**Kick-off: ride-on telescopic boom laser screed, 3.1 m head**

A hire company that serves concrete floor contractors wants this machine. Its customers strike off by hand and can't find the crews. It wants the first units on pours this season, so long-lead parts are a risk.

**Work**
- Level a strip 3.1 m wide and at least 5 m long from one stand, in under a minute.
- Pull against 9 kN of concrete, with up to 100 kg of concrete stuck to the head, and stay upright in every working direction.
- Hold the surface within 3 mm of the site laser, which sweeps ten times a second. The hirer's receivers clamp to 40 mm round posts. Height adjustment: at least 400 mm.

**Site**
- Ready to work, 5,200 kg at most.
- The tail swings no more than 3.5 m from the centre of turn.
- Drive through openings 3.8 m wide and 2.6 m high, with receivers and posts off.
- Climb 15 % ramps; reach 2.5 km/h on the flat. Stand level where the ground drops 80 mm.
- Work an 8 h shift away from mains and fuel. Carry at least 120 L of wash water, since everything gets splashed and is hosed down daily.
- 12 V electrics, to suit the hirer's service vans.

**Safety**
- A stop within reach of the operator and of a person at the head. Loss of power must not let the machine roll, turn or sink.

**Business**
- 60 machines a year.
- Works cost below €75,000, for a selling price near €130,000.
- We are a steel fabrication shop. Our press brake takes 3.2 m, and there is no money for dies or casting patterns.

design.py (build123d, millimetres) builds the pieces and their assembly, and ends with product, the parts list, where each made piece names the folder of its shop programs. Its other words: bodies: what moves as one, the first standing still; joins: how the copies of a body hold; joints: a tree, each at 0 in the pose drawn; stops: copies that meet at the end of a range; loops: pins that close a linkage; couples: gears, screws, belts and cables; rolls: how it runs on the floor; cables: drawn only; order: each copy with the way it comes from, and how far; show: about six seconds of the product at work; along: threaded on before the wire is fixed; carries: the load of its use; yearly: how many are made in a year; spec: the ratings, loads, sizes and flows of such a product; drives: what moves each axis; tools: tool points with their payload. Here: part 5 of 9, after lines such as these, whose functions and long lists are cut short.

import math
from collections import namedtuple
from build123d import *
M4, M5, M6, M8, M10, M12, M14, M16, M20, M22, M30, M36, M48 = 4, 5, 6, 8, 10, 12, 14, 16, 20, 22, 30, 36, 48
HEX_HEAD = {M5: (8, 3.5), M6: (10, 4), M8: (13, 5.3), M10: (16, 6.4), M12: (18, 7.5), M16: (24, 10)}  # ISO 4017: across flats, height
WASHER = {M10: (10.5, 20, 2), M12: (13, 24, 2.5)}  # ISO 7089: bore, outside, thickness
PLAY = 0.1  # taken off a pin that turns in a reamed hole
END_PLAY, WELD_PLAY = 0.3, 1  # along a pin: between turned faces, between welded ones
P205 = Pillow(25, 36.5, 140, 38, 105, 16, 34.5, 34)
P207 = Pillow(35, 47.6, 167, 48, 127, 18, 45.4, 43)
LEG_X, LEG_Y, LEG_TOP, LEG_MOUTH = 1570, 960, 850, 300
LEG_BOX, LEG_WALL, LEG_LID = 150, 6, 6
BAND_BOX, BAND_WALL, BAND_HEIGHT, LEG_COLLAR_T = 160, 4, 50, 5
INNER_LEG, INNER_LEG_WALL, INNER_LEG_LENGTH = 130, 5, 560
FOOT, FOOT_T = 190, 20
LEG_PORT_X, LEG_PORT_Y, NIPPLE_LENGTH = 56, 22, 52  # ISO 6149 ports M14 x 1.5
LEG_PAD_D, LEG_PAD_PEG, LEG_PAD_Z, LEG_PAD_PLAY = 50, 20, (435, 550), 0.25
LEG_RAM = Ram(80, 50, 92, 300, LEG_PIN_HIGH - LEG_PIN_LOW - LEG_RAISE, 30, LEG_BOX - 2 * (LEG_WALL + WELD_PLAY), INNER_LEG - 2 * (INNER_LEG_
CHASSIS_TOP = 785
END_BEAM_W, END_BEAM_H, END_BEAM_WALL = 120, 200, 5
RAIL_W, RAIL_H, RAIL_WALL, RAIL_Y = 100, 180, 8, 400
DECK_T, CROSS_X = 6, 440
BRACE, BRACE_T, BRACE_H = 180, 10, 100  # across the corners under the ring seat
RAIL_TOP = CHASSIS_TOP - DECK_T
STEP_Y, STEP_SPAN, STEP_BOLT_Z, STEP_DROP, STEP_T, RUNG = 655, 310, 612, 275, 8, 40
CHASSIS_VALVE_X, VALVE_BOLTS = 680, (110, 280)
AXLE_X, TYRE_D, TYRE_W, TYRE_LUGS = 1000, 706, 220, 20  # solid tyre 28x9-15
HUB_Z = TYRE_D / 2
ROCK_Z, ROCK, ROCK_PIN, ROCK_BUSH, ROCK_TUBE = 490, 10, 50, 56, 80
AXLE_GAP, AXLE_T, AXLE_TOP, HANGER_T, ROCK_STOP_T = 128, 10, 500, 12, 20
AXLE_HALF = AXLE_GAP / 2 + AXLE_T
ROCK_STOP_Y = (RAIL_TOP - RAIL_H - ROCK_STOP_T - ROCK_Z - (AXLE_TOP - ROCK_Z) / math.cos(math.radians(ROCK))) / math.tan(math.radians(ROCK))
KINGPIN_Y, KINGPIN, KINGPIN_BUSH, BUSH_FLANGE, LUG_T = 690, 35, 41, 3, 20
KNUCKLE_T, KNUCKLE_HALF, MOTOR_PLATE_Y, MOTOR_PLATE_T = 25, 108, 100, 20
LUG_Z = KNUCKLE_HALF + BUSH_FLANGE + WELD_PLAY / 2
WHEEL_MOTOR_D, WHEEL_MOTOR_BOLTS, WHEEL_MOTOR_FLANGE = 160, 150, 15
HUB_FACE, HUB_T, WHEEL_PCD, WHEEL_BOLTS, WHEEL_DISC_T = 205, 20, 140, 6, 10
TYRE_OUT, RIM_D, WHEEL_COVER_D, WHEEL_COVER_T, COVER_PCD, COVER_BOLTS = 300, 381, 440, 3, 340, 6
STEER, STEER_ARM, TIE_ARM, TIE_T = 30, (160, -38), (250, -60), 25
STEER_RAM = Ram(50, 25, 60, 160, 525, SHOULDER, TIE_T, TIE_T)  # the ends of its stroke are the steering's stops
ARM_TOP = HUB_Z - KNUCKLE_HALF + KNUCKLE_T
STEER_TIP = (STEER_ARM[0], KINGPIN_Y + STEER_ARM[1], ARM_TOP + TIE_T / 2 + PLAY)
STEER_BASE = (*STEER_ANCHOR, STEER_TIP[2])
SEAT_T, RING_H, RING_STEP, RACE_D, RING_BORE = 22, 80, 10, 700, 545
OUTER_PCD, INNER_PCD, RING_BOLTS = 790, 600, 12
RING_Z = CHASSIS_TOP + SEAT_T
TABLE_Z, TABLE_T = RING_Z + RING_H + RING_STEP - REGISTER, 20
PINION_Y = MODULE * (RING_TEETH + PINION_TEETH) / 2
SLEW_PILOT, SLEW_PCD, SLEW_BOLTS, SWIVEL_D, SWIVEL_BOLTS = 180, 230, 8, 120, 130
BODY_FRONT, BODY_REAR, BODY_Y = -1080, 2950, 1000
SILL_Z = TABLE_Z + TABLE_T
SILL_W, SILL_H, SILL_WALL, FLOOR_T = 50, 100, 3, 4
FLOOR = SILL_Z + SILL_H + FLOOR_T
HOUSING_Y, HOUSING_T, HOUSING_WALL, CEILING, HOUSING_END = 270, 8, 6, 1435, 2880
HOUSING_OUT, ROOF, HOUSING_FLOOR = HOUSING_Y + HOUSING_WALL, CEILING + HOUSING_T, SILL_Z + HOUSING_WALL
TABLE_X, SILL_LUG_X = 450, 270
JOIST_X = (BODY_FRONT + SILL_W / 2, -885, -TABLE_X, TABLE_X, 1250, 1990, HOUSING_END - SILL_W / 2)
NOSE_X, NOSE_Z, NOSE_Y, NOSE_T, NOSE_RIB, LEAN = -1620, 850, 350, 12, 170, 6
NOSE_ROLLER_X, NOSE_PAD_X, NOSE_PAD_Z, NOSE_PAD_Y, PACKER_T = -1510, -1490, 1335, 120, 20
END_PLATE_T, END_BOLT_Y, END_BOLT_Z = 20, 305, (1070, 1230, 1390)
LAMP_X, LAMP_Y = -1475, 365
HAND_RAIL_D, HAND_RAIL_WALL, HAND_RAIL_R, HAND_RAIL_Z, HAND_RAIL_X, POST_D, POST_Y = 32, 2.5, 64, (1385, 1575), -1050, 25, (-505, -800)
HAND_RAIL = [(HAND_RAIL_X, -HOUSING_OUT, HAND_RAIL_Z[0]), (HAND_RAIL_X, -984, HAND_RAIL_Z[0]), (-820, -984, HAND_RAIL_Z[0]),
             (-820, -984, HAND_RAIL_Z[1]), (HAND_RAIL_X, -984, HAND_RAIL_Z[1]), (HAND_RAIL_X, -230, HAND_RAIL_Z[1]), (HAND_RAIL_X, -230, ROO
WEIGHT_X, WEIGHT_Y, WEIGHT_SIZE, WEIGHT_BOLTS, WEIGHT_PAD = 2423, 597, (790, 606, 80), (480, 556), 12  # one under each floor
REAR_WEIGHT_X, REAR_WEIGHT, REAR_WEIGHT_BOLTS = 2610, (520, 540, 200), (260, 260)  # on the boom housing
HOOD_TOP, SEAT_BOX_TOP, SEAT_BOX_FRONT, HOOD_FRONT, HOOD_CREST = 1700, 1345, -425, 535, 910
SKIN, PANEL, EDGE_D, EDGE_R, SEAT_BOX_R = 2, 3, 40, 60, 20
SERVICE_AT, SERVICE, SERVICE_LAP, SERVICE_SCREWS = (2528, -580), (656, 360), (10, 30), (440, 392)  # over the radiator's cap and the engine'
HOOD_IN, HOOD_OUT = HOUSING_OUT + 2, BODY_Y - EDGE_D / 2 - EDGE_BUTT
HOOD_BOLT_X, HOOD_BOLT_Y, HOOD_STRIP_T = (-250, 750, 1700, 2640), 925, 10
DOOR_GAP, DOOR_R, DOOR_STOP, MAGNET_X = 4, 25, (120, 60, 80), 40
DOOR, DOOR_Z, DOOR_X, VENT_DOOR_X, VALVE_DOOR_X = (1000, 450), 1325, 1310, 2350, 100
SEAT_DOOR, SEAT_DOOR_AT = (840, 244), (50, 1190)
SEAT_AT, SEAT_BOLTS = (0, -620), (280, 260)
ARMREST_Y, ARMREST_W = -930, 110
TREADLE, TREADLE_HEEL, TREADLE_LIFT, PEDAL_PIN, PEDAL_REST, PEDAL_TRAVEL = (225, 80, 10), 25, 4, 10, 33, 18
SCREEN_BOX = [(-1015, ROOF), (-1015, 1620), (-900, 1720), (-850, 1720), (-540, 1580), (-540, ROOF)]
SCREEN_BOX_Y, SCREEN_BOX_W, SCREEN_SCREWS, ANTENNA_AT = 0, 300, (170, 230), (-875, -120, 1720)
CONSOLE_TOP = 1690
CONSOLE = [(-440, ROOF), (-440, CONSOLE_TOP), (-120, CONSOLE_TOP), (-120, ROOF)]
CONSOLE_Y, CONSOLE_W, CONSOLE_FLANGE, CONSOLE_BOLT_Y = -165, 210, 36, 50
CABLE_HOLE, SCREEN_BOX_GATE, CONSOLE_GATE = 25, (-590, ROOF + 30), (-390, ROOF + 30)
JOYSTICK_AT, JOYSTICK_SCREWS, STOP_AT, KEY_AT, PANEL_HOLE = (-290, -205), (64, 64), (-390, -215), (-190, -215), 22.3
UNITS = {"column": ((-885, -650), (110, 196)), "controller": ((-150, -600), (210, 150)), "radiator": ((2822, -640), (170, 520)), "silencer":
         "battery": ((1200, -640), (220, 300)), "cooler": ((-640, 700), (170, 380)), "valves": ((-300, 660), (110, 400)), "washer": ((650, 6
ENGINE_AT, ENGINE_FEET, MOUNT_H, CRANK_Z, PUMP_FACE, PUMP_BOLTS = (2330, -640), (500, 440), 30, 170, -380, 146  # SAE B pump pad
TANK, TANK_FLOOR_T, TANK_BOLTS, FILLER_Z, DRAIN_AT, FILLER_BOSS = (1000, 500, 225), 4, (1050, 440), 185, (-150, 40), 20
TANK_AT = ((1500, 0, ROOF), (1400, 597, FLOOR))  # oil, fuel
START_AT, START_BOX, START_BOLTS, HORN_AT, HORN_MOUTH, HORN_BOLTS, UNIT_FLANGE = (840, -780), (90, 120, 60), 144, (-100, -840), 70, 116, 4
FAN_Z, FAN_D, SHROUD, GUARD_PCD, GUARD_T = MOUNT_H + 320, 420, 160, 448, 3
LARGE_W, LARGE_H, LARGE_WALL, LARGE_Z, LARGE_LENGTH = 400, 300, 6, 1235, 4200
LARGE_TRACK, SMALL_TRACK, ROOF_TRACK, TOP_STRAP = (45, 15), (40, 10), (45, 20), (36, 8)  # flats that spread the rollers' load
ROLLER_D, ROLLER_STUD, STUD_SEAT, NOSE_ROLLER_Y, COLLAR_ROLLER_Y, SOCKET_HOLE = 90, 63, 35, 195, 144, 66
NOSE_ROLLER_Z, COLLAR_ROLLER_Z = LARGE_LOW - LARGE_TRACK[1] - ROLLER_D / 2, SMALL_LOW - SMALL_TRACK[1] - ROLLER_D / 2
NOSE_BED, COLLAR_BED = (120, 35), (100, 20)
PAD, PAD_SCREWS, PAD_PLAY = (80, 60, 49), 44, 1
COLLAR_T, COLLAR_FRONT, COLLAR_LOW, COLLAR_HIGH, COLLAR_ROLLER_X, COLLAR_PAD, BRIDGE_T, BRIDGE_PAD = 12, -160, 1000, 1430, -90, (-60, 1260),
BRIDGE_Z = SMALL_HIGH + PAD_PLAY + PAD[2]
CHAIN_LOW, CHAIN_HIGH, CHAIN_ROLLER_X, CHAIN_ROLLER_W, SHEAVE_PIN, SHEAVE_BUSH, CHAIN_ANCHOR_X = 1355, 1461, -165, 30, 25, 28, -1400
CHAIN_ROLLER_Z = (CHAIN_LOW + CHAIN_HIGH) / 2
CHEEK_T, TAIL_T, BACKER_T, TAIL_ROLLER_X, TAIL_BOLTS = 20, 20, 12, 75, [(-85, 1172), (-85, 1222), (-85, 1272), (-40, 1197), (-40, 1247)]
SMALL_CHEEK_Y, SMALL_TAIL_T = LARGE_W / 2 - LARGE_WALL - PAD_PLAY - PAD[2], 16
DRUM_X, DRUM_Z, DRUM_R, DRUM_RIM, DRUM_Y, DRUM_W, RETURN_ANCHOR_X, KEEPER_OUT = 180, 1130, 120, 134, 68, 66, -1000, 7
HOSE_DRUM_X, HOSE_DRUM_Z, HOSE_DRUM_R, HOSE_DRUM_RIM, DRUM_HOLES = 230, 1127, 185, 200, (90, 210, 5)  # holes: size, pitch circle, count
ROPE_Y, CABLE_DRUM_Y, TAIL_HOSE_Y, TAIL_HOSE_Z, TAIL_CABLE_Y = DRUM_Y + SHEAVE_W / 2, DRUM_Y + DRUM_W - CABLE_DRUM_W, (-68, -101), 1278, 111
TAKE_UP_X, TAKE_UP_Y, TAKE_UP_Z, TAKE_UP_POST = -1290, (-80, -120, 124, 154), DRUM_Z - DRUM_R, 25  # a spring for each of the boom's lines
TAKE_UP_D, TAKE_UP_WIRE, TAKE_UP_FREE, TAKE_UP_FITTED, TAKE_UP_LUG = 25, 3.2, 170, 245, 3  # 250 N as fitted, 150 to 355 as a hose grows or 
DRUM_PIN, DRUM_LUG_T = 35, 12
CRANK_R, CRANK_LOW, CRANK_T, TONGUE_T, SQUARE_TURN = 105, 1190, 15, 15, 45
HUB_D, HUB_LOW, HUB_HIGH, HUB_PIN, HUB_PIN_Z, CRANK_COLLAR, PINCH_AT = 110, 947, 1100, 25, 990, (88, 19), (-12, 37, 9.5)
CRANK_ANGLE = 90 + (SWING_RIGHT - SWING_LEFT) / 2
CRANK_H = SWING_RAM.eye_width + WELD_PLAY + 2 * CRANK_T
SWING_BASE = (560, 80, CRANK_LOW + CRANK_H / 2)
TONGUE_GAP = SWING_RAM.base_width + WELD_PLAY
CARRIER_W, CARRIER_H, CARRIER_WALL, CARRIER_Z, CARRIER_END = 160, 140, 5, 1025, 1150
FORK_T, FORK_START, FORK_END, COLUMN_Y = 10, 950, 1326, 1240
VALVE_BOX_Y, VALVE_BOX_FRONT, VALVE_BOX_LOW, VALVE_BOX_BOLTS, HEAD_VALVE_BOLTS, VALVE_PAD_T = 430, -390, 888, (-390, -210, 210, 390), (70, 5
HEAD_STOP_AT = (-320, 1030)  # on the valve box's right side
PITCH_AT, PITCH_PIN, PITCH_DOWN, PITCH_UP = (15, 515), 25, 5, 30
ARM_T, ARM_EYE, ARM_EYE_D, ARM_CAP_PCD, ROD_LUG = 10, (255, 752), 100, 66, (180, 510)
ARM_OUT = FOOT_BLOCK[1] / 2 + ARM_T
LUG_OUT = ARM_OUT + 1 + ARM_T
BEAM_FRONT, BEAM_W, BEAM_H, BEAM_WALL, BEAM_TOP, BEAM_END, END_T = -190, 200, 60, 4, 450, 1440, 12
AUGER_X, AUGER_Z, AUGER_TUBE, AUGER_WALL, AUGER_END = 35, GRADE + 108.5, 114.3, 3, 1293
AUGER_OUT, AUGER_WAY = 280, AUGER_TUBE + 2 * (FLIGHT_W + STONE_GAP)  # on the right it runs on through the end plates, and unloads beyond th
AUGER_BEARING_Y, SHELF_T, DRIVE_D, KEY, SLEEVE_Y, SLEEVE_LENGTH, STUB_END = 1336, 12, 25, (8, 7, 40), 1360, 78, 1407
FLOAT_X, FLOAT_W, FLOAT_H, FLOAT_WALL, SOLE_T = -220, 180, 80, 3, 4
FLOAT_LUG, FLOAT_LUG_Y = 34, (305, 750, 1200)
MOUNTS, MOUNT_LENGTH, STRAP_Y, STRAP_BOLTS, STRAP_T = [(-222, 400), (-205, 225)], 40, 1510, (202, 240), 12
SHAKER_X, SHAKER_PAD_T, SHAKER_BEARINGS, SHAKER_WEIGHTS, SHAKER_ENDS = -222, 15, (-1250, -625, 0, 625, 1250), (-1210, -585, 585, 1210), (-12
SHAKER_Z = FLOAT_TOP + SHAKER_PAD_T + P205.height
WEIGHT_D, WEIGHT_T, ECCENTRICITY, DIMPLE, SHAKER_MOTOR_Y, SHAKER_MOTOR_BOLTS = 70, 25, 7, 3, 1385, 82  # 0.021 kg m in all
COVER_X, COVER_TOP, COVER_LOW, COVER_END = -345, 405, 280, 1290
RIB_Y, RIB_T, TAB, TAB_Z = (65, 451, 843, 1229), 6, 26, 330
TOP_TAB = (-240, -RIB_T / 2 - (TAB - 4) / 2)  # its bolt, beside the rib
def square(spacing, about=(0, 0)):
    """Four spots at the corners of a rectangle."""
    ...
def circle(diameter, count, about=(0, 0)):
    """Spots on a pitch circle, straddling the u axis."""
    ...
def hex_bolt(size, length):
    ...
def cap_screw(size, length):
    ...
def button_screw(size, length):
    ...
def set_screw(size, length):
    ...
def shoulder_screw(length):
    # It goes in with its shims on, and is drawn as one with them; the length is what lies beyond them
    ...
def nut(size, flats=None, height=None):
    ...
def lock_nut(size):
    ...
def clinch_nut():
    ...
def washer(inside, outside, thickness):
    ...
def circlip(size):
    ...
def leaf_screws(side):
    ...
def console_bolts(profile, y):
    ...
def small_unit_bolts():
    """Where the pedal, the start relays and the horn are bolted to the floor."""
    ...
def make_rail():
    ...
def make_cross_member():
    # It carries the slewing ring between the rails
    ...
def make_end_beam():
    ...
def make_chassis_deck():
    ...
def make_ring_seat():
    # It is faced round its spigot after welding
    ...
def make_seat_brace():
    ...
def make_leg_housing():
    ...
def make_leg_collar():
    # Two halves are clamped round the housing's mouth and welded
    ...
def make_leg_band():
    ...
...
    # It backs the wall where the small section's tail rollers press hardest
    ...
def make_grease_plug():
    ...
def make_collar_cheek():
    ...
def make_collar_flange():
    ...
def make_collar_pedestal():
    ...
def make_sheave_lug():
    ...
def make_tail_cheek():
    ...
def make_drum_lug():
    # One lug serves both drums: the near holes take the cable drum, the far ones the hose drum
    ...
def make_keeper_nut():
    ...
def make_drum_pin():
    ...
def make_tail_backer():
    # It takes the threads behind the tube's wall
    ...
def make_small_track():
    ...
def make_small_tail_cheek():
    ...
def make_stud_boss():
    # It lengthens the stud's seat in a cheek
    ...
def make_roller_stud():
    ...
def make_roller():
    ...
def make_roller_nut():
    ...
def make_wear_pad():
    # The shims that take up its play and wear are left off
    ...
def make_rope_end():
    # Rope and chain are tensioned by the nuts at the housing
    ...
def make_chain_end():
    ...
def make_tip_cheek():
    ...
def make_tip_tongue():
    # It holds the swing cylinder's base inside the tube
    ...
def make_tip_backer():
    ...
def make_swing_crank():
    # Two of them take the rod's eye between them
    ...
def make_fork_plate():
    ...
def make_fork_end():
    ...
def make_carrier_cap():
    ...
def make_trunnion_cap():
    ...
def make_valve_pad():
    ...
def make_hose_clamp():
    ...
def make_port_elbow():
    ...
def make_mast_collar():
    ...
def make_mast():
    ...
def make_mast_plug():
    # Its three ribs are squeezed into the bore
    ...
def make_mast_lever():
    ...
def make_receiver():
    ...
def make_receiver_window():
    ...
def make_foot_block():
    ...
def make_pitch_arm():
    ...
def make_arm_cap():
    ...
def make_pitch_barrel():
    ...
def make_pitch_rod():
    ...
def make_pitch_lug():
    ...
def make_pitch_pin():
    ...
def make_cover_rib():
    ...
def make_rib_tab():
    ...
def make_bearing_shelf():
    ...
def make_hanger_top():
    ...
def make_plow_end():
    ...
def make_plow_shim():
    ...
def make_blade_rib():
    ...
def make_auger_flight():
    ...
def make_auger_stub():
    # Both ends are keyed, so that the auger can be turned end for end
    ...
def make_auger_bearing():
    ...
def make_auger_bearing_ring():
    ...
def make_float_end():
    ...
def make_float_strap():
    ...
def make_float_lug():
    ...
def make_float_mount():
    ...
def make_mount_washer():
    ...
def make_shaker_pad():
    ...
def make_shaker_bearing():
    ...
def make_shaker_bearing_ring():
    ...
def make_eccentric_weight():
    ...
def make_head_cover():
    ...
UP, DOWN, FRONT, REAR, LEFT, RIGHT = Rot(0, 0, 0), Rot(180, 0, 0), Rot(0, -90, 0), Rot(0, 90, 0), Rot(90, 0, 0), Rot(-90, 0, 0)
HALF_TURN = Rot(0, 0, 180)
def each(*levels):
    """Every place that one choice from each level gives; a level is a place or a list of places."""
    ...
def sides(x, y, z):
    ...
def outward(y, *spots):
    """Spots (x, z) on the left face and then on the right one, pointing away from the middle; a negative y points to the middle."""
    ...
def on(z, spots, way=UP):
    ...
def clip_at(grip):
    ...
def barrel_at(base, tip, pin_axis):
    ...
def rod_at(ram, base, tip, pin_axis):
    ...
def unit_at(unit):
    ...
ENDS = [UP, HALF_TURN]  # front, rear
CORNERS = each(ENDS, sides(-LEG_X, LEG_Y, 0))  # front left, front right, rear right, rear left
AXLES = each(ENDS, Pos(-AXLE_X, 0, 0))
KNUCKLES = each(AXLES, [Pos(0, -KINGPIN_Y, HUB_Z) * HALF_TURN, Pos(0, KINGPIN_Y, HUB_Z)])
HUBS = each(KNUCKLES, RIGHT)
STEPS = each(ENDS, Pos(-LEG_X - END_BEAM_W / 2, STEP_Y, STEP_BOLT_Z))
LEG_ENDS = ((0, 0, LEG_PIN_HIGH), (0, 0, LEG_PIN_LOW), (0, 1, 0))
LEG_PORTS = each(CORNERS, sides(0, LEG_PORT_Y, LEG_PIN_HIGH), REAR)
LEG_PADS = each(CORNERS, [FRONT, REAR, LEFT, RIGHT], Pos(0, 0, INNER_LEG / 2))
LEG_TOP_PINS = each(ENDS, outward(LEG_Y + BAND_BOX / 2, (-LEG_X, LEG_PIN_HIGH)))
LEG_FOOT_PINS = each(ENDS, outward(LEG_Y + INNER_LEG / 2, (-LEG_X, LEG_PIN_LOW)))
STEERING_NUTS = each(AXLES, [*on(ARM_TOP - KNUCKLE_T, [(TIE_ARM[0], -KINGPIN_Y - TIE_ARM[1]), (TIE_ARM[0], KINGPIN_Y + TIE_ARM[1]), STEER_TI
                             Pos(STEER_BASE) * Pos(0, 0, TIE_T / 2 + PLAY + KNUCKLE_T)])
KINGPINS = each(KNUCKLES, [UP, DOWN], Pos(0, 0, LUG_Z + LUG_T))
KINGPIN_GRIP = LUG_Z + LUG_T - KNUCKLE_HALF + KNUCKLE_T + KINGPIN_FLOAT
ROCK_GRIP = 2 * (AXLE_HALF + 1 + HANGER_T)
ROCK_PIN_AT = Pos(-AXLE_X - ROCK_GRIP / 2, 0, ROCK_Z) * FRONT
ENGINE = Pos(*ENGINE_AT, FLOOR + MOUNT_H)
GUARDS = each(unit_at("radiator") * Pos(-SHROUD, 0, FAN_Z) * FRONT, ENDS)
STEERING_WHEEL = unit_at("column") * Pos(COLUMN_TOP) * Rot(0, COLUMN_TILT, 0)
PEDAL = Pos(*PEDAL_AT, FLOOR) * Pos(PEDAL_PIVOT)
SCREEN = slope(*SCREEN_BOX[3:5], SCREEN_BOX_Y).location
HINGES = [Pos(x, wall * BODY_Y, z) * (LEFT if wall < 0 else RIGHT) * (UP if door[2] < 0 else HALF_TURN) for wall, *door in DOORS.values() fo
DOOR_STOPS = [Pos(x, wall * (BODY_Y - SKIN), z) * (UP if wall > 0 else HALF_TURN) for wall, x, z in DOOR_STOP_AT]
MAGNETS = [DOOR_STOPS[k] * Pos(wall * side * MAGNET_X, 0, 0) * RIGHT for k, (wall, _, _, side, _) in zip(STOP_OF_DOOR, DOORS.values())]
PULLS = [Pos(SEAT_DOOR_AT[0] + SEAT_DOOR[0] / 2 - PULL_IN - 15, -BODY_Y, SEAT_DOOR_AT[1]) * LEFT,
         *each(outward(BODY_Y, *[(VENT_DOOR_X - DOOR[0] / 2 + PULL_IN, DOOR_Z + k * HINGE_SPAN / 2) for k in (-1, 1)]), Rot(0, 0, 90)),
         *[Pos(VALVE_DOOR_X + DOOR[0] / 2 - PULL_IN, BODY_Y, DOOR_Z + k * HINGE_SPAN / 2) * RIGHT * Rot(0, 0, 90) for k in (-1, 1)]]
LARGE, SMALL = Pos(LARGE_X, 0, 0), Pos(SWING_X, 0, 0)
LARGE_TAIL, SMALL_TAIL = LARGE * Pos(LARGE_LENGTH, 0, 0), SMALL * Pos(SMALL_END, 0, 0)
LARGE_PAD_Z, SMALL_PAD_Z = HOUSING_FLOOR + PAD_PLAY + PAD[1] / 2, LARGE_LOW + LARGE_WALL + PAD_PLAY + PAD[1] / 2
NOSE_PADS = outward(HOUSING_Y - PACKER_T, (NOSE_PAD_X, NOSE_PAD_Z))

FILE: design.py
ROOF_PADS = sides(NOSE_PAD_X, NOSE_PAD_Y, CEILING)
COLLAR_PADS = each(LARGE, outward(LARGE_W / 2, COLLAR_PAD))
BRIDGE_PADS = each(LARGE, sides(*BRIDGE_PAD, BRIDGE_Z))
TAIL_PADS = each(LARGE_TAIL, outward(-LARGE_W / 2 - CHEEK_T, (TAIL_ROLLER_X, LARGE_PAD_Z))) + each(SMALL_TAIL, outward(-SMALL_CHEEK_Y, (TAIL_ROLLER_X, SMALL_PAD_Z)))
PAD_HOLES = [(-PAD_SCREWS / 2, 0), (PAD_SCREWS / 2, 0)]
DRUMS = [LARGE_TAIL * Pos(HOSE_DRUM_X, -DRUM_Y, HOSE_DRUM_Z) * LEFT, LARGE_TAIL * Pos(DRUM_X, DRUM_Y, DRUM_Z) * RIGHT]
DRUM_GRIP = DRUM_W + WELD_PLAY + 2 * DRUM_LUG_T
DRUM_PINS = each(DRUMS, Pos(0, 0, (DRUM_W + DRUM_GRIP) / 2))
KEEPERS = [place * Pos(rim + KEEPER_OUT, 0, 0) for place, rim in zip(DRUM_PINS, (HOSE_DRUM_RIM, DRUM_RIM))]
TAKE_UPS = [Pos(TAKE_UP_X, y, TAKE_UP_Z) for y in TAKE_UP_Y]
GRIPS = each(TAKE_UPS, Pos(TAKE_UP_FITTED, 0, 0))
HEAD_STOP = SMALL * Pos(HEAD_STOP_AT[0], VALVE_BOX_Y, HEAD_STOP_AT[1]) * RIGHT
STOP_BUTTONS = [Pos(*STOP_AT, CONSOLE_TOP), HEAD_STOP]
ANCHORS = [Pos(CHAIN_ANCHOR_X, 0, CHAIN_HIGH) * FRONT, Pos(RETURN_ANCHOR_X, ROPE_Y, DRUM_Z - DRUM_R) * REAR]
LINE_ENDS = [*ANCHORS, SMALL_TAIL * Pos(0, 0, CHAIN_LOW) * FRONT, SMALL_TAIL * Pos(SMALL_TAIL_T, ROPE_Y, DRUM_Z + DRUM_R) * REAR]
CHAIN_ROLLER = LARGE * Pos(CHAIN_ROLLER_X, 0, CHAIN_ROLLER_Z) * LEFT
SHEAVE_GRIP = CHAIN_ROLLER_W + WELD_PLAY + 2 * COLLAR_T
CRANK, SWING_SHAFT = SMALL * Pos(0, 0, CRANK_LOW) * Rot(0, 0, CRANK_ANGLE), SMALL * Rot(0, 0, SQUARE_TURN)
SQUARE_LENGTH = CRANK_H - WELD_PLAY / 2
HUB_PIN_AT = SMALL * Pos(-CARRIER_W / 2, 0, HUB_PIN_Z) * FRONT
SWING_GRIP = TONGUE_GAP + 2 * TONGUE_T
SWING_PIN = SMALL * Pos(SWING_BASE) * Pos(0, 0, SWING_GRIP / 2)
COLUMNS = each(SMALL, sides(0, COLUMN_Y, 0))
TRUNNION_CAPS = each(COLUMNS, Pos(0, 0, CARRIER_Z), [FRONT, REAR], Pos(0, 0, CARRIER_W / 2 + FORK_T))
ARM_CAPS = each(COLUMNS, outward(ARM_OUT, ARM_EYE))
PITCH_ENDS = ((ARM_EYE[0], 0, ARM_EYE[1]), (ROD_LUG[0], 0, ROD_LUG[1]), (0, 1, 0))
PITCH_PINS = each(SMALL, outward(-COLUMN_Y + LUG_OUT, PITCH_AT, ROD_LUG))
AUGER = SMALL * Pos(AUGER_X, 0, AUGER_Z)
AUGER_SIDES = [AUGER, AUGER * Pos(0, AUGER_OUT, 0)]  # from where its left and its right end are measured
AUGER_BEARINGS = [place * side * DOWN for place, side in zip(AUGER_SIDES, sides(0, AUGER_BEARING_Y, P207.height))]
AUGER_MOTOR = AUGER * Pos(0, -BEAM_END - END_T, 0) * LEFT
SHAKER = SMALL * Pos(SHAKER_X, 0, SHAKER_Z)
SHAKER_BLOCKS = [SHAKER * Pos(0, y, -P205.height) for y in SHAKER_BEARINGS]
SHAKER_MOTOR = SHAKER * Pos(0, SHAKER_MOTOR_Y + END_T, 0) * RIGHT
FLOAT_LUGS = each(SMALL, [place for y in FLOAT_LUG_Y for place in sides(FLOAT_X - FLOAT_W / 2, y, STRAP_BOLTS[1])])
STRAP_SCREWS = each(SMALL, [place for z in STRAP_BOLTS for place in sides(FLOAT_X - FLOAT_W / 2, STRAP_Y + 15, z)], FRONT) + each(FLOAT_LUGS, FRONT)
RIBS = [SMALL * Pos(0, side * y, 0) for side in (-1, 1) for y in RIB_Y]
TOP_TABS = each(RIBS, Pos(*TOP_TAB, COVER_TOP))


if __name__ == "__main__":
    rail = make_rail()
    cross_member = make_cross_member()
    seat_brace = make_seat_brace()
    end_beam = make_end_beam()
    leg_housing = make_leg_housing()
    leg_collar = make_leg_collar()
    leg_band = make_leg_band()
    leg_lid = make_leg_lid()
    leg_gusset = make_leg_gusset()
    axle_hanger = make_axle_hanger()
    rock_stop = make_rock_stop()
    step_backer = make_step_backer()
    step_hanger = make_step_hanger()
    step_rung = make_step_rung()
    step_bolt = hex_bolt(M12, 30)
    chassis_valve_bolt = hex_bolt(M8, 20)
    inner_leg = make_inner_leg()
    leg_pad = make_leg_pad()
    leg_nipple = make_leg_nipple()
    foot = make_foot()
    leg_cylinder_barrel = make_leg_cylinder_barrel()
    leg_cylinder_rod = make_leg_cylinder_rod()
    leg_grommet = make_leg_grommet()
    leg_top_pin = make_leg_top_pin()
    leg_foot_pin = make_leg_foot_pin()
    leg_top_clip = circlip(LEG_RAM.pin)
    leg_foot_clip = circlip(LEG_RAM.pin)
    axle_side = make_axle_side()
    axle_floor = make_axle_floor()
    axle_top = make_axle_top()
    kingpin_lug = make_kingpin_lug()
    axle_bulkhead = make_axle_bulkhead()
    rock_tube = make_rock_tube()
    rock_bush = make_rock_bush()
    steering_bracket = make_steering_bracket()
    motor_plate = make_motor_plate()
    knuckle_plate = make_knuckle_plate()
    steering_arm = make_steering_arm()
    kingpin_bush = make_kingpin_bush()
    kingpin = make_kingpin()
    kingpin_clip = circlip(KINGPIN)
    tie_rod = make_tie_rod()
    steering_barrel = make_steering_barrel()
    steering_rod = make_steering_rod()
    tie_rod_screw = shoulder_screw(TIE_T + KNUCKLE_T)
    steering_rod_screw = shoulder_screw(TIE_T + KNUCKLE_T)
    steering_base_screw = shoulder_screw(TIE_T + KNUCKLE_T)
    steering_nut = nut(M16)
    wheel_motor = make_wheel_motor()
    wheel_hub = make_wheel_hub()
    wheel_motor_bolt = hex_bolt(M12, 35)
    rim = make_rim()
    tyre = make_tyre()
    wheel_bolt = hex_bolt(M16, 30)
    wheel_cover = make_wheel_cover()
    wheel_cover_screw = button_screw(M8, 12)
    outer_ring_screw = cap_screw(M16, 80)
    inner_ring_screw = cap_screw(M16, 90)
    swivel_bolt = hex_bolt(M10, 35)
    swivel_nut = lock_nut(M10)
    slew_drive_screw = cap_screw(M16, 40)
    nose_rib = make_nose_rib()
    lamp_shelf = make_lamp_shelf()
    nose_pedestal = make_nose_pedestal()
    roof_track = make_roof_track()
    pad_packer = make_pad_packer()
    anchor_rib = make_anchor_rib()
    take_up_post = make_take_up_post()
    take_up_spring = make_take_up_spring()
    take_up_bolt = hex_bolt(M10, 20)
    cable_grip = make_cable_grip()
    hose_grip = make_hose_grip()
    end_lug = make_end_lug()
    sill = make_sill()
    joist = make_joist()
    sill_cap = make_sill_cap()
    tapping_plate = make_tapping_plate()
    heavy_tapping_plate = make_heavy_tapping_plate()
    weight_pad = make_weight_pad()
    rail_post = make_rail_post()
    counterweight = make_counterweight()
    counterweight_bolt = hex_bolt(M16, 45)
    end_plate_bolt = hex_bolt(M16, 40)
    seat_bearer = make_seat_bearer()
    hood_foot = make_hood_foot()
    hood_bolt = hex_bolt(M10, 16)
    door = make_door()
    vent_door = make_vent_door()
    door_stop = make_door_stop()
    door_magnet = make_door_magnet()
    magnet_nut = nut(M12)
    door_hinge = make_door_hinge()
    door_leaf = make_door_leaf()
    hinge_screw = button_screw(M6, 10)
    leaf_screw = button_screw(M6, 10)
    door_pull = make_door_pull()
    armrest_side = make_armrest_side()
    seat_bolt = hex_bolt(M8, 16)
    screen_box_side = make_screen_box_side()
    screen_screw = button_screw(M5, 20)
    screen_nut = nut(M5)
    console_side = make_console_side()
    console_grommet = make_console_grommet()
    console_bolt = hex_bolt(M8, 12)
    joystick_screw = button_screw(M5, 16)
    joystick_nut = nut(M5)
    panel_nut = make_panel_nut()
    stop_button = make_stop_button()
    work_lamp = make_work_lamp()
    lamp_bolt = hex_bolt(M10, 25)
    engine_mount = make_engine_mount()
    engine_nut = lock_nut(M10)
    pump_screw = cap_screw(M12, 35)
    unit_bolt = hex_bolt(M8, 20)
    tank_floor = make_tank_floor()
    tank_shell = make_tank_shell()
    tank_wall = make_tank_wall()
    tank_baffle = make_tank_baffle()
    tank_boss = make_tank_boss()
    filler_bolt = hex_bolt(M8, 12)
    oil_tank_wall = make_oil_tank_wall()
    large_tank_boss = make_large_tank_boss()
    tank_plug = make_tank_plug()
    oil_tank_bolt = hex_bolt(M8, 12)
    fuel_tank_bolt = hex_bolt(M8, 16)
    board_standoff = make_board_standoff()
    board_screw = button_screw(M4, 8)
    lid_screw = button_screw(M4, 12)
    fan_guard = make_fan_guard()
    guard_bolt = hex_bolt(M6, 10)
    wing_screw = make_wing_screw()
    service_nut = clinch_nut()
    large_track = make_large_track()
    top_strap = make_top_strap()
    grease_plug = make_grease_plug()
    collar_cheek = make_collar_cheek()
    collar_flange = make_collar_flange()
    collar_pedestal = make_collar_pedestal()
    sheave_lug = make_sheave_lug()
    tail_cheek = make_tail_cheek()
    drum_lug = make_drum_lug()
    drum_keeper = hex_bolt(M10, 110)
    keeper_nut = make_keeper_nut()
    chain_end = make_chain_end()
    drum_pin = make_drum_pin()
    drum_clip = circlip(DRUM_PIN)
    tail_backer = make_tail_backer()
    tail_washer = washer(*WASHER[M12])
    tail_bolt = hex_bolt(M12, 40)
    stay_nut = nut(M16)
    barrel_screw = cap_screw(M16, 40)
    rod_bolt = hex_bolt(M16, 40)
    sensor_bolt = hex_bolt(M6, 30)
    small_track = make_small_track()
    small_tail_cheek = make_small_tail_cheek()
    stud_boss = make_stud_boss()
    roller_stud = make_roller_stud()
    roller = make_roller()
    roller_nut = make_roller_nut()
    wear_pad = make_wear_pad()
    nose_pad_bolt = hex_bolt(M10, 50)
    roof_pad_bolt = hex_bolt(M10, 30)
    collar_pad_screw = button_screw(M10, 35)
    pad_bolt = hex_bolt(M10, 40)
    rope_end = make_rope_end()
    rope_lock_nut = nut(M16)
    rope_nut = nut(M16)
    tip_cheek = make_tip_cheek()
    tip_tongue = make_tip_tongue()
    boom_clamp_bolt = hex_bolt(M6, 50)
    tip_backer = make_tip_backer()
    tip_washer = washer(*WASHER[M12])
    tip_bolt = hex_bolt(M12, 30)
    tip_top_bolt = hex_bolt(M12, 40)
    clip_screw = cap_screw(M8, 12)

    swing_crank = make_swing_crank()
    swing_cap_screw = cap_screw(M12, 40)
    fork_plate = make_fork_plate()
    fork_end = make_fork_end()
    carrier_cap = make_carrier_cap()
    trunnion_cap = make_trunnion_cap()
    trunnion_bolt = hex_bolt(M8, 20)
    port_elbow = make_port_elbow()
    valve_box_bolt = button_screw(M5, 10)
    valve_pad = make_valve_pad()
    head_valve_bolt = hex_bolt(M8, 20)
    hose_clamp = make_hose_clamp()
    hose_clamp_bolt = cap_screw(M5, 45)
    mast_collar = make_mast_collar()
    collar_screw = set_screw(M6, 8)
    mast = make_mast()
    mast_plug = make_mast_plug()
    mast_lever = make_mast_lever()
    receiver = make_receiver()
    receiver_window = make_receiver_window()
    foot_block = make_foot_block()
    pitch_arm = make_pitch_arm()
    column_bolt = hex_bolt(M16, 55)
    foot_bolt = hex_bolt(M12, 50)
    arm_cap = make_arm_cap()
    arm_cap_bolt = hex_bolt(M8, 20)
    pitch_barrel = make_pitch_barrel()
    pitch_rod = make_pitch_rod()
    pitch_lug = make_pitch_lug()
    pitch_pin = make_pitch_pin()
    pitch_clip = circlip(PITCH_PIN)
    cover_rib = make_cover_rib()
    rib_tab = make_rib_tab()
    bearing_shelf = make_bearing_shelf()
    hanger_top = make_hanger_top()
    tilt_sensor_bolt = cap_screw(M4, 10)
    plow_end = make_plow_end()
    blade_rib = make_blade_rib()
    plow_washer = washer(*WASHER[M12])
    plow_shim = make_plow_shim()
    plow_bolt = hex_bolt(M12, 30)
    auger_flight = make_auger_flight()
    auger_stub = make_auger_stub()
    auger_bearing = make_auger_bearing()
    auger_bearing_ring = make_auger_bearing_ring()
    auger_bearing_bolt = hex_bolt(M12, 30)
    auger_motor_screw = cap_screw(M12, 30)
    float_end = make_float_end()
    float_strap = make_float_strap()
    float_lug = make_float_lug()
    strap_nut = nut(M12)
    strap_bolt = hex_bolt(M12, 40)
    float_mount = make_float_mount()
    mount_washer = make_mount_washer()
    mount_bolt = hex_bolt(M12, 30)
    shaker_pad = make_shaker_pad()
    shaker_bearing = make_shaker_bearing()
    shaker_bearing_ring = make_shaker_bearing_ring()
    shaker_bearing_bolt = hex_bolt(M12, 30)
    eccentric_weight = make_eccentric_weight()
    weight_screw = set_screw(M8, 16)
    shaker_motor_screw = cap_screw(M8, 20)
    head_cover = make_head_cover()
    cover_nut = clinch_nut()
    cover_bolt = hex_bolt(M6, 16)
    assembly = Compound(children=[
        *[place * rail for place in sides(0, RAIL_Y, RAIL_TOP - RAIL_H / 2)],  # Rail
        *[place * cross_member for place in each(ENDS, Pos(CROSS_X, 0, RAIL_TOP - RAIL_H / 2))],  # Cross member
        *[place * seat_brace for place in each(ENDS, [Pos(CROSS_X - (RAIL_W + BRACE) / 2, side * (RAIL_Y - (RAIL_W + BRACE) / 2), RAIL_TOP) * Rot(0, 0, side * 45 - 90) for side in (-1, 1)])],  # Seat brace
        *[place * end_beam for place in each(ENDS, Pos(-LEG_X, 0, CHASSIS_TOP - END_BEAM_H / 2))],  # End beam
        Pos(0, 0, RAIL_TOP) * make_chassis_deck(),  # Chassis deck-1
        Pos(0, 0, CHASSIS_TOP) * make_ring_seat(),  # Ring seat-1
        *[place * leg_housing for place in each(CORNERS, Pos(0, 0, LEG_MOUTH))],  # Leg housing
        *[place * leg_collar for place in each(CORNERS, Pos(0, 0, LEG_MOUTH + BAND_HEIGHT / 2), ENDS)],  # Leg collar
        *[place * leg_band for place in each(CORNERS, Pos(0, 0, LEG_TOP - LEG_LID - BAND_HEIGHT))],  # Leg band
        *[place * leg_lid for place in each(CORNERS, Pos(0, 0, LEG_TOP - LEG_LID))],  # Leg lid
        *[place * leg_gusset for place in each(ENDS, [Pos(-LEG_X, -LEG_Y, 0), Pos(-LEG_X, LEG_Y, 0) * HALF_TURN], Pos(0, LEG_BOX / 2, CHASSIS_TOP - END_BEAM_H))],  # Leg gusset
        *[place * axle_hanger for place in [Pos(x + side * (AXLE_HALF + play + HANGER_T / 2), 0, 0) for x, play in ((-AXLE_X, 1), (AXLE_X, 0)) for side in (-1, 1)]],  # Axle hanger
        *[place * rock_stop for place in sides(-AXLE_X, ROCK_STOP_Y - 30, RAIL_TOP - RAIL_H - ROCK_STOP_T)],  # Rock stop
        *[place * step_backer for place in each(STEPS, Pos(END_BEAM_WALL + BACKER_T / 2, 0, 0))],  # Step backer
        *[place * step_hanger for place in each(STEPS, sides(-STEP_T / 2, STEP_SPAN / 2, 0))],  # Step hanger
        *[place * step_rung for place in each(STEPS, Pos(-STEP_T - RUNG / 2, 0, -STEP_DROP))],  # Step rung
        *[place * step_bolt for place in each(STEPS, sides(-STEP_T, STEP_SPAN / 2, 0), FRONT)],  # Step bolt
        Pos(CHASSIS_VALVE_X, 0, RAIL_TOP) * DOWN * make_chassis_valves(),  # Chassis valves-1
        *[place * chassis_valve_bolt for place in on(CHASSIS_TOP, square(VALVE_BOLTS, (CHASSIS_VALVE_X, 0)))],  # Chassis valve bolt
        *[place * inner_leg for place in each(CORNERS, Pos(0, 0, FOOT_T))],  # Inner leg
        *[place * leg_pad for place in [Pos(0, 0, z) * face for face in LEG_PADS for z in LEG_PAD_Z]],  # Leg pad
        *[place * foot for place in CORNERS],  # Foot
        *[place * leg_cylinder_barrel for place in each(CORNERS, barrel_at(*LEG_ENDS))],  # Leg cylinder barrel
        *[place * leg_cylinder_rod for place in each(CORNERS, rod_at(LEG_RAM, *LEG_ENDS))],  # Leg cylinder rod
        *[place * leg_grommet for place in each(LEG_PORTS, Pos(0, 0, BAND_BOX / 2))],  # Leg grommet
        *[place * leg_nipple for place in each(LEG_PORTS, Pos(0, 0, LEG_PORT_X))],  # Leg nipple
        *[place * leg_top_pin for place in LEG_TOP_PINS],  # Leg top pin
        *[place * leg_foot_pin for place in LEG_FOOT_PINS],  # Leg foot pin
        *[place * leg_top_clip for place in each(LEG_TOP_PINS, clip_at(BAND_BOX))],  # Leg top clip
        *[place * leg_foot_clip for place in each(LEG_FOOT_PINS, clip_at(INNER_LEG))],  # Leg foot clip
        *[place * axle_side for place in each(AXLES, [Pos(side * (AXLE_GAP + AXLE_T) / 2, 0, 0) for side in (-1, 1)])],  # Axle side
        *[place * axle_floor for place in AXLES],  # Axle floor
        *[place * axle_top for place in each(AXLES, sides(0, 260, AXLE_TOP - 16))],  # Axle top
        *[place * kingpin_lug for place in each(KNUCKLES, [UP, Rot(0, 180, 0)], Pos(0, 0, LUG_Z + LUG_T / 2))],  # Kingpin lug
        *[place * axle_bulkhead for place in each(AXLES, sides(0, 480, HUB_Z))],  # Axle bulkhead
        *[place * rock_tube for place in each(AXLES, Pos(-AXLE_HALF, 0, ROCK_Z) * REAR)],  # Rock tube
        *[place * rock_bush for place in each(Pos(-AXLE_X, 0, ROCK_Z), [FRONT, REAR], Pos(0, 0, AXLE_HALF - 1))],  # Rock bush
        ROCK_PIN_AT * make_rock_pin(),  # Rock pin-1
        ROCK_PIN_AT * clip_at(ROCK_GRIP) * circlip(ROCK_PIN),  # Rock clip-1
        *[place * steering_bracket for place in each(AXLES, Pos(STEER_BASE) * Pos(0, 0, TIE_T / 2 + PLAY))],  # Steering bracket
        *[place * motor_plate for place in each(HUBS, Pos(0, 0, MOTOR_PLATE_Y))],  # Motor plate
        *[place * knuckle_plate for place in each(KNUCKLES, Pos(0, 0, KNUCKLE_HALF - KNUCKLE_T / 2))],  # Knuckle plate
        *[place * steering_arm for place in each(AXLES, [Pos(0, -KINGPIN_Y, 0) * DOWN * Pos(0, 0, KNUCKLE_T / 2 - ARM_TOP), Pos(0, KINGPIN_Y, ARM_TOP - KNUCKLE_T / 2)])],  # Steering arm
        *[place * kingpin_bush for place in each(KNUCKLES, [UP, DOWN], Pos(0, 0, KNUCKLE_HALF))],  # Kingpin bush
        *[place * kingpin for place in KINGPINS],  # Kingpin
        *[place * kingpin_clip for place in each(KINGPINS, clip_at(KINGPIN_GRIP))],  # Kingpin clip
        *[place * tie_rod for place in each(AXLES, Pos(TIE_ARM[0], 0, ARM_TOP + PLAY))],  # Tie rod
        *[place * steering_barrel for place in each(AXLES, barrel_at(STEER_BASE, STEER_TIP, (0, 0, 1)))],  # Steering barrel
        *[place * steering_rod for place in each(AXLES, rod_at(STEER_RAM, STEER_BASE, STEER_TIP, (0, 0, 1)))],  # Steering rod
        *[place * tie_rod_screw for place in each(AXLES, sides(TIE_ARM[0], KINGPIN_Y + TIE_ARM[1], ARM_TOP + TIE_T + END_PLAY))],  # Tie rod screw
        *[place * steering_rod_screw for place in each(AXLES, Pos(*STEER_TIP[:2], ARM_TOP + TIE_T + END_PLAY))],  # Steering rod screw
        *[place * steering_base_screw for place in each(AXLES, Pos(STEER_BASE) * DOWN * Pos(0, 0, TIE_T / 2 - PLAY + END_PLAY))],  # Steering base screw
        *[place * steering_nut for place in STEERING_NUTS],  # Steering nut
        *[place * wheel_motor for place in HUBS],  # Wheel motor
        *[place * wheel_hub for place in HUBS],  # Wheel hub
        *[place * wheel_motor_bolt for place in each(HUBS, on(MOTOR_PLATE_Y + MOTOR_PLATE_T + WHEEL_MOTOR_FLANGE, square((WHEEL_MOTOR_BOLTS, WHEEL_MOTOR_BOLTS))))],  # Wheel motor bolt
        *[place * rim for place in HUBS],  # Rim
        *[place * tyre for place in HUBS],  # Tyre
        *[place * wheel_bolt for place in each(HUBS, on(HUB_FACE + WHEEL_DISC_T, circle(WHEEL_PCD, WHEEL_BOLTS)))],  # Wheel bolt
        *[place * wheel_cover for place in each(HUBS, Pos(0, 0, TYRE_OUT - 10))],  # Wheel cover
        *[place * wheel_cover_screw for place in each(HUBS, on(TYRE_OUT - 10 + WHEEL_COVER_T, circle(COVER_PCD, COVER_BOLTS)))],  # Wheel cover screw
        Pos(0, 0, RING_Z) * make_ring_gear(),  # Ring gear-1
        Pos(0, 0, RING_Z) * make_inner_ring(),  # Inner ring-1
        *[place * outer_ring_screw for place in on(RING_Z + RING_H - 18, circle(OUTER_PCD, RING_BOLTS))],  # Outer ring screw
        *[place * inner_ring_screw for place in on(RING_Z + RING_STEP + 6, circle(INNER_PCD, RING_BOLTS), DOWN)],  # Inner ring screw
        Pos(0, 0, CHASSIS_TOP) * make_swivel_body(),  # Swivel body-1
        Pos(0, 0, CHASSIS_TOP) * make_swivel_spool(),  # Swivel spool-1
        *[place * swivel_bolt for place in on(CHASSIS_TOP + 12, square((SWIVEL_BOLTS, SWIVEL_BOLTS)))],  # Swivel bolt
        *[place * swivel_nut for place in on(RAIL_TOP, square((SWIVEL_BOLTS, SWIVEL_BOLTS)), DOWN)],  # Swivel nut
        Pos(0, PINION_Y, SILL_Z) * make_slew_drive(),  # Slew drive-1
        Pos(0, PINION_Y, SILL_Z) * Rot(0, 0, -90) * make_slew_pinion(),  # Slew pinion-1
        *[place * slew_drive_screw for place in on(SILL_Z + 20, circle(SLEW_PCD, SLEW_BOLTS, (0, PINION_Y)))],  # Slew drive screw
        Pos(0, 0, TABLE_Z) * make_turntable(),  # Turntable-1
        Pos(0, PINION_Y, (TABLE_Z + RING_Z) / 2) * make_pinion_guard(),  # Pinion guard-1
        Pos(0, -HOUSING_Y - HOUSING_WALL / 2, 0) * make_left_housing_side(),  # Left housing side-1
        Pos(0, HOUSING_Y + HOUSING_WALL / 2, 0) * make_right_housing_side(),  # Right housing side-1
        Pos(0, 0, SILL_Z) * make_housing_floor(),  # Housing floor-1
        Pos(0, 0, CEILING) * make_housing_roof(),  # Housing roof-1
        Pos(NOSE_X, 0, NOSE_Z) * Rot(0, LEAN, 0) * Pos(-NOSE_T / 2, 0, 0) * make_nose_flange(),  # Nose flange-1
        *[place * nose_rib for place in [Pos(NOSE_X + NOSE_RIB, 0, NOSE_Z) * Rot(0, LEAN, 0) * turn * Pos(0, HOUSING_OUT, 0) for turn in (HALF_TURN, UP)]],  # Nose rib
        *[place * lamp_shelf for place in [Pos(LAMP_X, 0, CEILING - 5) * turn * Pos(0, LAMP_Y, 0) for turn in (HALF_TURN, UP)]],  # Lamp shelf
        Pos(NOSE_ROLLER_X, 0, HOUSING_FLOOR + NOSE_BED[1] / 2) * make_nose_bed(),  # Nose bed-1
        *[place * nose_pedestal for place in sides(NOSE_ROLLER_X, NOSE_ROLLER_Y + STUD_SEAT / 2, NOSE_ROLLER_Z)],  # Nose pedestal
        *[place * roof_track for place in sides(HOUSING_END, HOUSING_Y - ROOF_TRACK[0] / 2, CEILING - ROOF_TRACK[1] / 2)],  # Roof track
        *[place * pad_packer for place in NOSE_PADS],  # Pad packer
        Pos(CHAIN_ANCHOR_X + CHEEK_T / 2, 0, ROOF) * make_rope_anchor(),  # Rope anchor-1
        Pos(RETURN_ANCHOR_X - CHEEK_T / 2, ROPE_Y, HOUSING_FLOOR) * make_return_anchor(),  # Return anchor-1
        *[place * anchor_rib for place in each(Pos(RETURN_ANCHOR_X - CHEEK_T, ROPE_Y, HOUSING_FLOOR), sides(0, 25, 0))],  # Anchor rib
        *[place * take_up_post for place in on(HOUSING_FLOOR, [(TAKE_UP_X, y) for y in TAKE_UP_Y])],  # Take up post
        *[place * take_up_spring for place in TAKE_UPS],  # Take up spring
        *[place * hose_grip for place in GRIPS[:2]],  # Hose grip
        *[place * cable_grip for place in GRIPS[2:]],  # Cable grip
        *[place * take_up_bolt for place in each(TAKE_UPS + GRIPS, Pos(0, 0, TAKE_UP_LUG / 2))],  # Take up bolt
        *[place * end_lug for place in [Pos(HOUSING_END - END_PLATE_T / 2, 0, 0) * turn for turn in (HALF_TURN, UP)]],  # End lug
        *[place * sill for place in sides(BODY_FRONT, BODY_Y - SILL_W / 2, SILL_Z + SILL_H / 2)],  # Sill
        *[place * joist for place in [place for x in JOIST_X for place in sides(x, (BODY_Y - SILL_W + HOUSING_OUT) / 2, SILL_Z + SILL_H / 2)]],  # Joist
        Pos(SILL_LUG_X, -BODY_Y, SILL_Z + 10) * make_sill_lug(),  # Sill lug-1
        *[place * sill_cap for place in [place for x in (BODY_FRONT - FLOOR_T / 2, BODY_REAR + FLOOR_T / 2) for place in sides(x, BODY_Y - SILL_W / 2, SILL_Z + SILL_H / 2)]],  # Sill cap
        Pos(0, 0, FLOOR - FLOOR_T) * make_left_floor(),  # Left floor-1
        Pos(0, 0, FLOOR - FLOOR_T) * make_right_floor(),  # Right floor-1
        *[place * tapping_plate for place in on(FLOOR - FLOOR_T, [spot for at, bolts in UNITS.values() for spot in square(bolts, at)], DOWN) + on(FLOOR - FLOOR_T, square(TANK_BOLTS, TANK_AT[1]), DOWN * Rot(0, 0, 90))],  # Tapping plate
        *[place * heavy_tapping_plate for place in on(FLOOR - FLOOR_T, square(ENGINE_FEET, ENGINE_AT), DOWN)],  # Heavy tapping plate
        *[place * weight_pad for place in each(sides(WEIGHT_X, WEIGHT_Y, 0), on(FLOOR - FLOOR_T - WEIGHT_PAD, square(WEIGHT_BOLTS)))],  # Weight pad
        UP * make_hand_rail(),  # Hand rail-1
        Pos(*HAND_RAIL[-1][:2], ROOF) * make_rail_foot(),  # Rail foot-1
        *[place * rail_post for place in [Pos(HAND_RAIL_X, y, FLOOR - FLOOR_T) for y in POST_Y]],  # Rail post
        *[place * counterweight for place in sides(WEIGHT_X, WEIGHT_Y, FLOOR - FLOOR_T - WEIGHT_PAD - WEIGHT_SIZE[2])],  # Counterweight
        *[place * counterweight_bolt for place in each(sides(WEIGHT_X, WEIGHT_Y, 0), on(FLOOR, square(WEIGHT_BOLTS)))],  # Counterweight bolt
        Pos(REAR_WEIGHT_X, 0, ROOF) * make_rear_weight(),  # Rear weight-1
        *[place * counterweight_bolt for place in on(CEILING, square(REAR_WEIGHT_BOLTS, (REAR_WEIGHT_X, 0)), DOWN)],  # Rear weight bolt
        Pos(HOUSING_END + END_PLATE_T / 2, 0, 0) * make_end_plate(),  # End plate-1
        *[place * end_plate_bolt for place in [Pos(HOUSING_END + END_PLATE_T, side * END_BOLT_Y, z) * REAR for z in END_BOLT_Z for side in (-1, 1)]],  # End plate bolt
        Pos(0, 0, FLOOR) * make_floor_mat(),  # Floor mat-1
        Pos(0, EDGE_D / 2 - BODY_Y, 0) * make_left_edge_tube(),  # Left edge tube-1
        Pos(0, BODY_Y - EDGE_D / 2, 0) * make_right_edge_tube(),  # Right edge tube-1
        Pos(0, -(HOOD_OUT + HOOD_IN) / 2, 0) * make_left_roof(),  # Left roof-1
        Pos(0, (HOOD_OUT + HOOD_IN) / 2, 0) * make_right_roof(),  # Right roof-1
        UP * make_middle_roof(),  # Middle roof-1
        Pos(*SERVICE_AT, HOOD_TOP) * make_service_cover(),  # Service cover-1
        *[place * service_nut for place in on(HOOD_TOP - SKIN, square(SERVICE_SCREWS, SERVICE_AT), DOWN)],  # Service nut
        *[place * wing_screw for place in on(HOOD_TOP + SKIN, square(SERVICE_SCREWS, SERVICE_AT))],  # Wing screw
        Pos(0, HOOD_IN + SKIN / 2, 0) * make_hood_cheek(),  # Hood cheek-1
        UP * make_cooler_bulkhead(),  # Cooler bulkhead-1
        Pos(0, SKIN / 2 - BODY_Y, 0) * make_left_side_panel(),  # Left side panel-1
        Pos(0, BODY_Y - SKIN / 2, 0) * make_right_side_panel(),  # Right side panel-1
        Pos(0, -(BODY_Y - SKIN + HOOD_IN) / 2, 0) * make_seat_box_top(),  # Seat box top-1
        *[place * seat_bearer for place in each(Pos(SEAT_BOX_FRONT + SEAT_BOX_R + 5, SEAT_AT[1], SEAT_BOX_TOP - PANEL - RUNG / 2), sides(0, SEAT_BOLTS[1] / 2 + RUNG, 0))],  # Seat bearer
        Pos(0, SKIN / 2 - BODY_Y, 0) * make_seat_box_side(),  # Seat box side-1
        *[place * hood_foot for place in [Pos(x, 0, FLOOR) * turn * Pos(0, HOOD_BOLT_Y, 0) for turn in (HALF_TURN, UP) for x in HOOD_BOLT_X]],  # Hood foot
        *[place * hood_bolt for place in on(FLOOR - FLOOR_T, [(x, side * HOOD_BOLT_Y) for side in (-1, 1) for x in HOOD_BOLT_X], DOWN)],  # Hood bolt
        *[place * door for place in sides(DOOR_X, BODY_Y - SKIN / 2, DOOR_Z)],  # Door
        *[place * vent_door for place in [*sides(VENT_DOOR_X, BODY_Y - SKIN / 2, DOOR_Z), Pos(VALVE_DOOR_X, BODY_Y - SKIN / 2, DOOR_Z) * HALF_TURN]],  # Vent door
        Pos(SEAT_DOOR_AT[0], SKIN / 2 - BODY_Y, SEAT_DOOR_AT[1]) * make_seat_door(),  # Seat door-1
        *[place * door_stop for place in each(DOOR_STOPS, Pos(0, -DOOR_STOP[1] / 2, 0))],  # Door stop
        *[place * door_magnet for place in each(MAGNETS, Pos(0, 0, -HEX_HEAD[M12][1]))],  # Door magnet
        *[place * magnet_nut for place in each(MAGNETS, [Pos(0, 0, PANEL - DOOR_STOP[1]), Pos(0, 0, -DOOR_STOP[1]) * DOWN])],  # Magnet nut
        *[place * door_hinge for place in HINGES],  # Door hinge
        *[place * door_leaf for place in HINGES],  # Door leaf
        *[place * hinge_screw for place in each(HINGES, on(-SKIN, leaf_screws(-1), DOWN))],  # Hinge screw
        *[place * leaf_screw for place in each(HINGES, on(-SKIN, leaf_screws(1), DOWN))],  # Leaf screw
        *[place * door_pull for place in PULLS],  # Door pull
        Pos(0, ARMREST_Y, 0) * make_armrest_shell(),  # Armrest shell-1
        *[place * armrest_side for place in each(Pos(0, ARMREST_Y, 0), sides(0, (ARMREST_W - SKIN) / 2, 0))],  # Armrest side
        Pos(*SEAT_AT, SEAT_BOX_TOP) * make_seat(),  # Seat-1
        *[place * seat_bolt for place in on(SEAT_BOX_TOP - PANEL, square(SEAT_BOLTS, SEAT_AT), DOWN)],  # Seat bolt
        unit_at("column") * make_steering_column(),  # Steering column-1
        STEERING_WHEEL * make_steering_wheel(),  # Steering wheel-1
        PEDAL * make_pedal_base(),  # Pedal base-1

        PEDAL * Rot(0, PEDAL_REST, 0) * make_pedal_treadle(),  # Pedal treadle-1
        Pos(*HORN_AT, FLOOR) * make_horn(),  # Horn-1
        Pos(*START_AT, FLOOR) * make_start_relays(),  # Start relays-1
        Pos(0, SCREEN_BOX_Y, 0) * make_screen_box_shell(),  # Screen box shell-1
        *[place * screen_box_side for place in each(Pos(0, SCREEN_BOX_Y, 0), sides(0, (SCREEN_BOX_W - PANEL) / 2, 0))],  # Screen box side
        SCREEN * make_screen(),  # Screen-1
        *[place * screen_screw for place in each(SCREEN, on(12, square(SCREEN_SCREWS)))],  # Screen screw
        *[place * screen_nut for place in each(SCREEN, on(-PANEL, square(SCREEN_SCREWS), DOWN))],  # Screen nut
        Pos(ANTENNA_AT) * make_antenna(),  # Antenna-1
        Pos(ANTENNA_AT) * Pos(0, 0, -PANEL) * DOWN * nut(M6),  # Antenna nut-1
        Pos(0, CONSOLE_Y, 0) * make_console_shell(),  # Console shell-1
        *[place * console_side for place in each(Pos(0, CONSOLE_Y, 0), sides(0, (CONSOLE_W - PANEL) / 2, 0))],  # Console side
        *[place * console_grommet for place in each(Pos(0, SCREEN_BOX_Y, 0), outward(SCREEN_BOX_W / 2, SCREEN_BOX_GATE)) + each(Pos(0, CONSOLE_Y, 0), outward(CONSOLE_W / 2, CONSOLE_GATE))],  # Console grommet
        *[place * console_bolt for place in on(ROOF + PANEL, console_bolts(SCREEN_BOX, SCREEN_BOX_Y) + console_bolts(CONSOLE, CONSOLE_Y))],  # Console bolt
        Pos(*JOYSTICK_AT, CONSOLE_TOP) * make_joystick(),  # Joystick-1
        *[place * joystick_screw for place in on(CONSOLE_TOP + 5, square(JOYSTICK_SCREWS, JOYSTICK_AT))],  # Joystick screw
        *[place * joystick_nut for place in on(CONSOLE_TOP - PANEL, square(JOYSTICK_SCREWS, JOYSTICK_AT), DOWN)],  # Joystick nut
        *[place * stop_button for place in STOP_BUTTONS],  # Stop button
        Pos(*KEY_AT, CONSOLE_TOP) * make_key_switch(),  # Key switch-1
        *[place * panel_nut for place in [*on(CONSOLE_TOP - PANEL, [STOP_AT, KEY_AT], DOWN), HEAD_STOP * Pos(0, 0, -PANEL) * DOWN]],  # Panel nut
        *[place * work_lamp for place in sides(LAMP_X, LAMP_Y, CEILING - 5 + HOUSING_T)],  # Work lamp
        *[place * lamp_bolt for place in each(sides(LAMP_X, LAMP_Y, CEILING - 5), DOWN)],  # Lamp bolt
        *[place * engine_mount for place in on(FLOOR, square(ENGINE_FEET, ENGINE_AT))],  # Engine mount
        ENGINE * make_engine(),  # Engine-1
        *[place * engine_nut for place in each(ENGINE, on(10, square(ENGINE_FEET)))],  # Engine nut
        ENGINE * Pos(PUMP_FACE, 0, CRANK_Z) * FRONT * make_pump(),  # Pump-1
        *[place * pump_screw for place in each(ENGINE, [Pos(PUMP_FACE - 15, side * PUMP_BOLTS / 2, CRANK_Z) * FRONT for side in (-1, 1)])],  # Pump screw
        unit_at("radiator") * make_radiator(),  # Radiator-1
        *[place * fan_guard for place in GUARDS],  # Fan guard
        *[place * guard_bolt for place in each(GUARDS, on(GUARD_T, circle(GUARD_PCD, 4)[::3]))],  # Guard bolt
        *[place * guard_bolt for place in on(FLOOR + UNIT_FLANGE, small_unit_bolts())],  # Guard bolt
        unit_at("silencer") * make_silencer(),  # Silencer-1
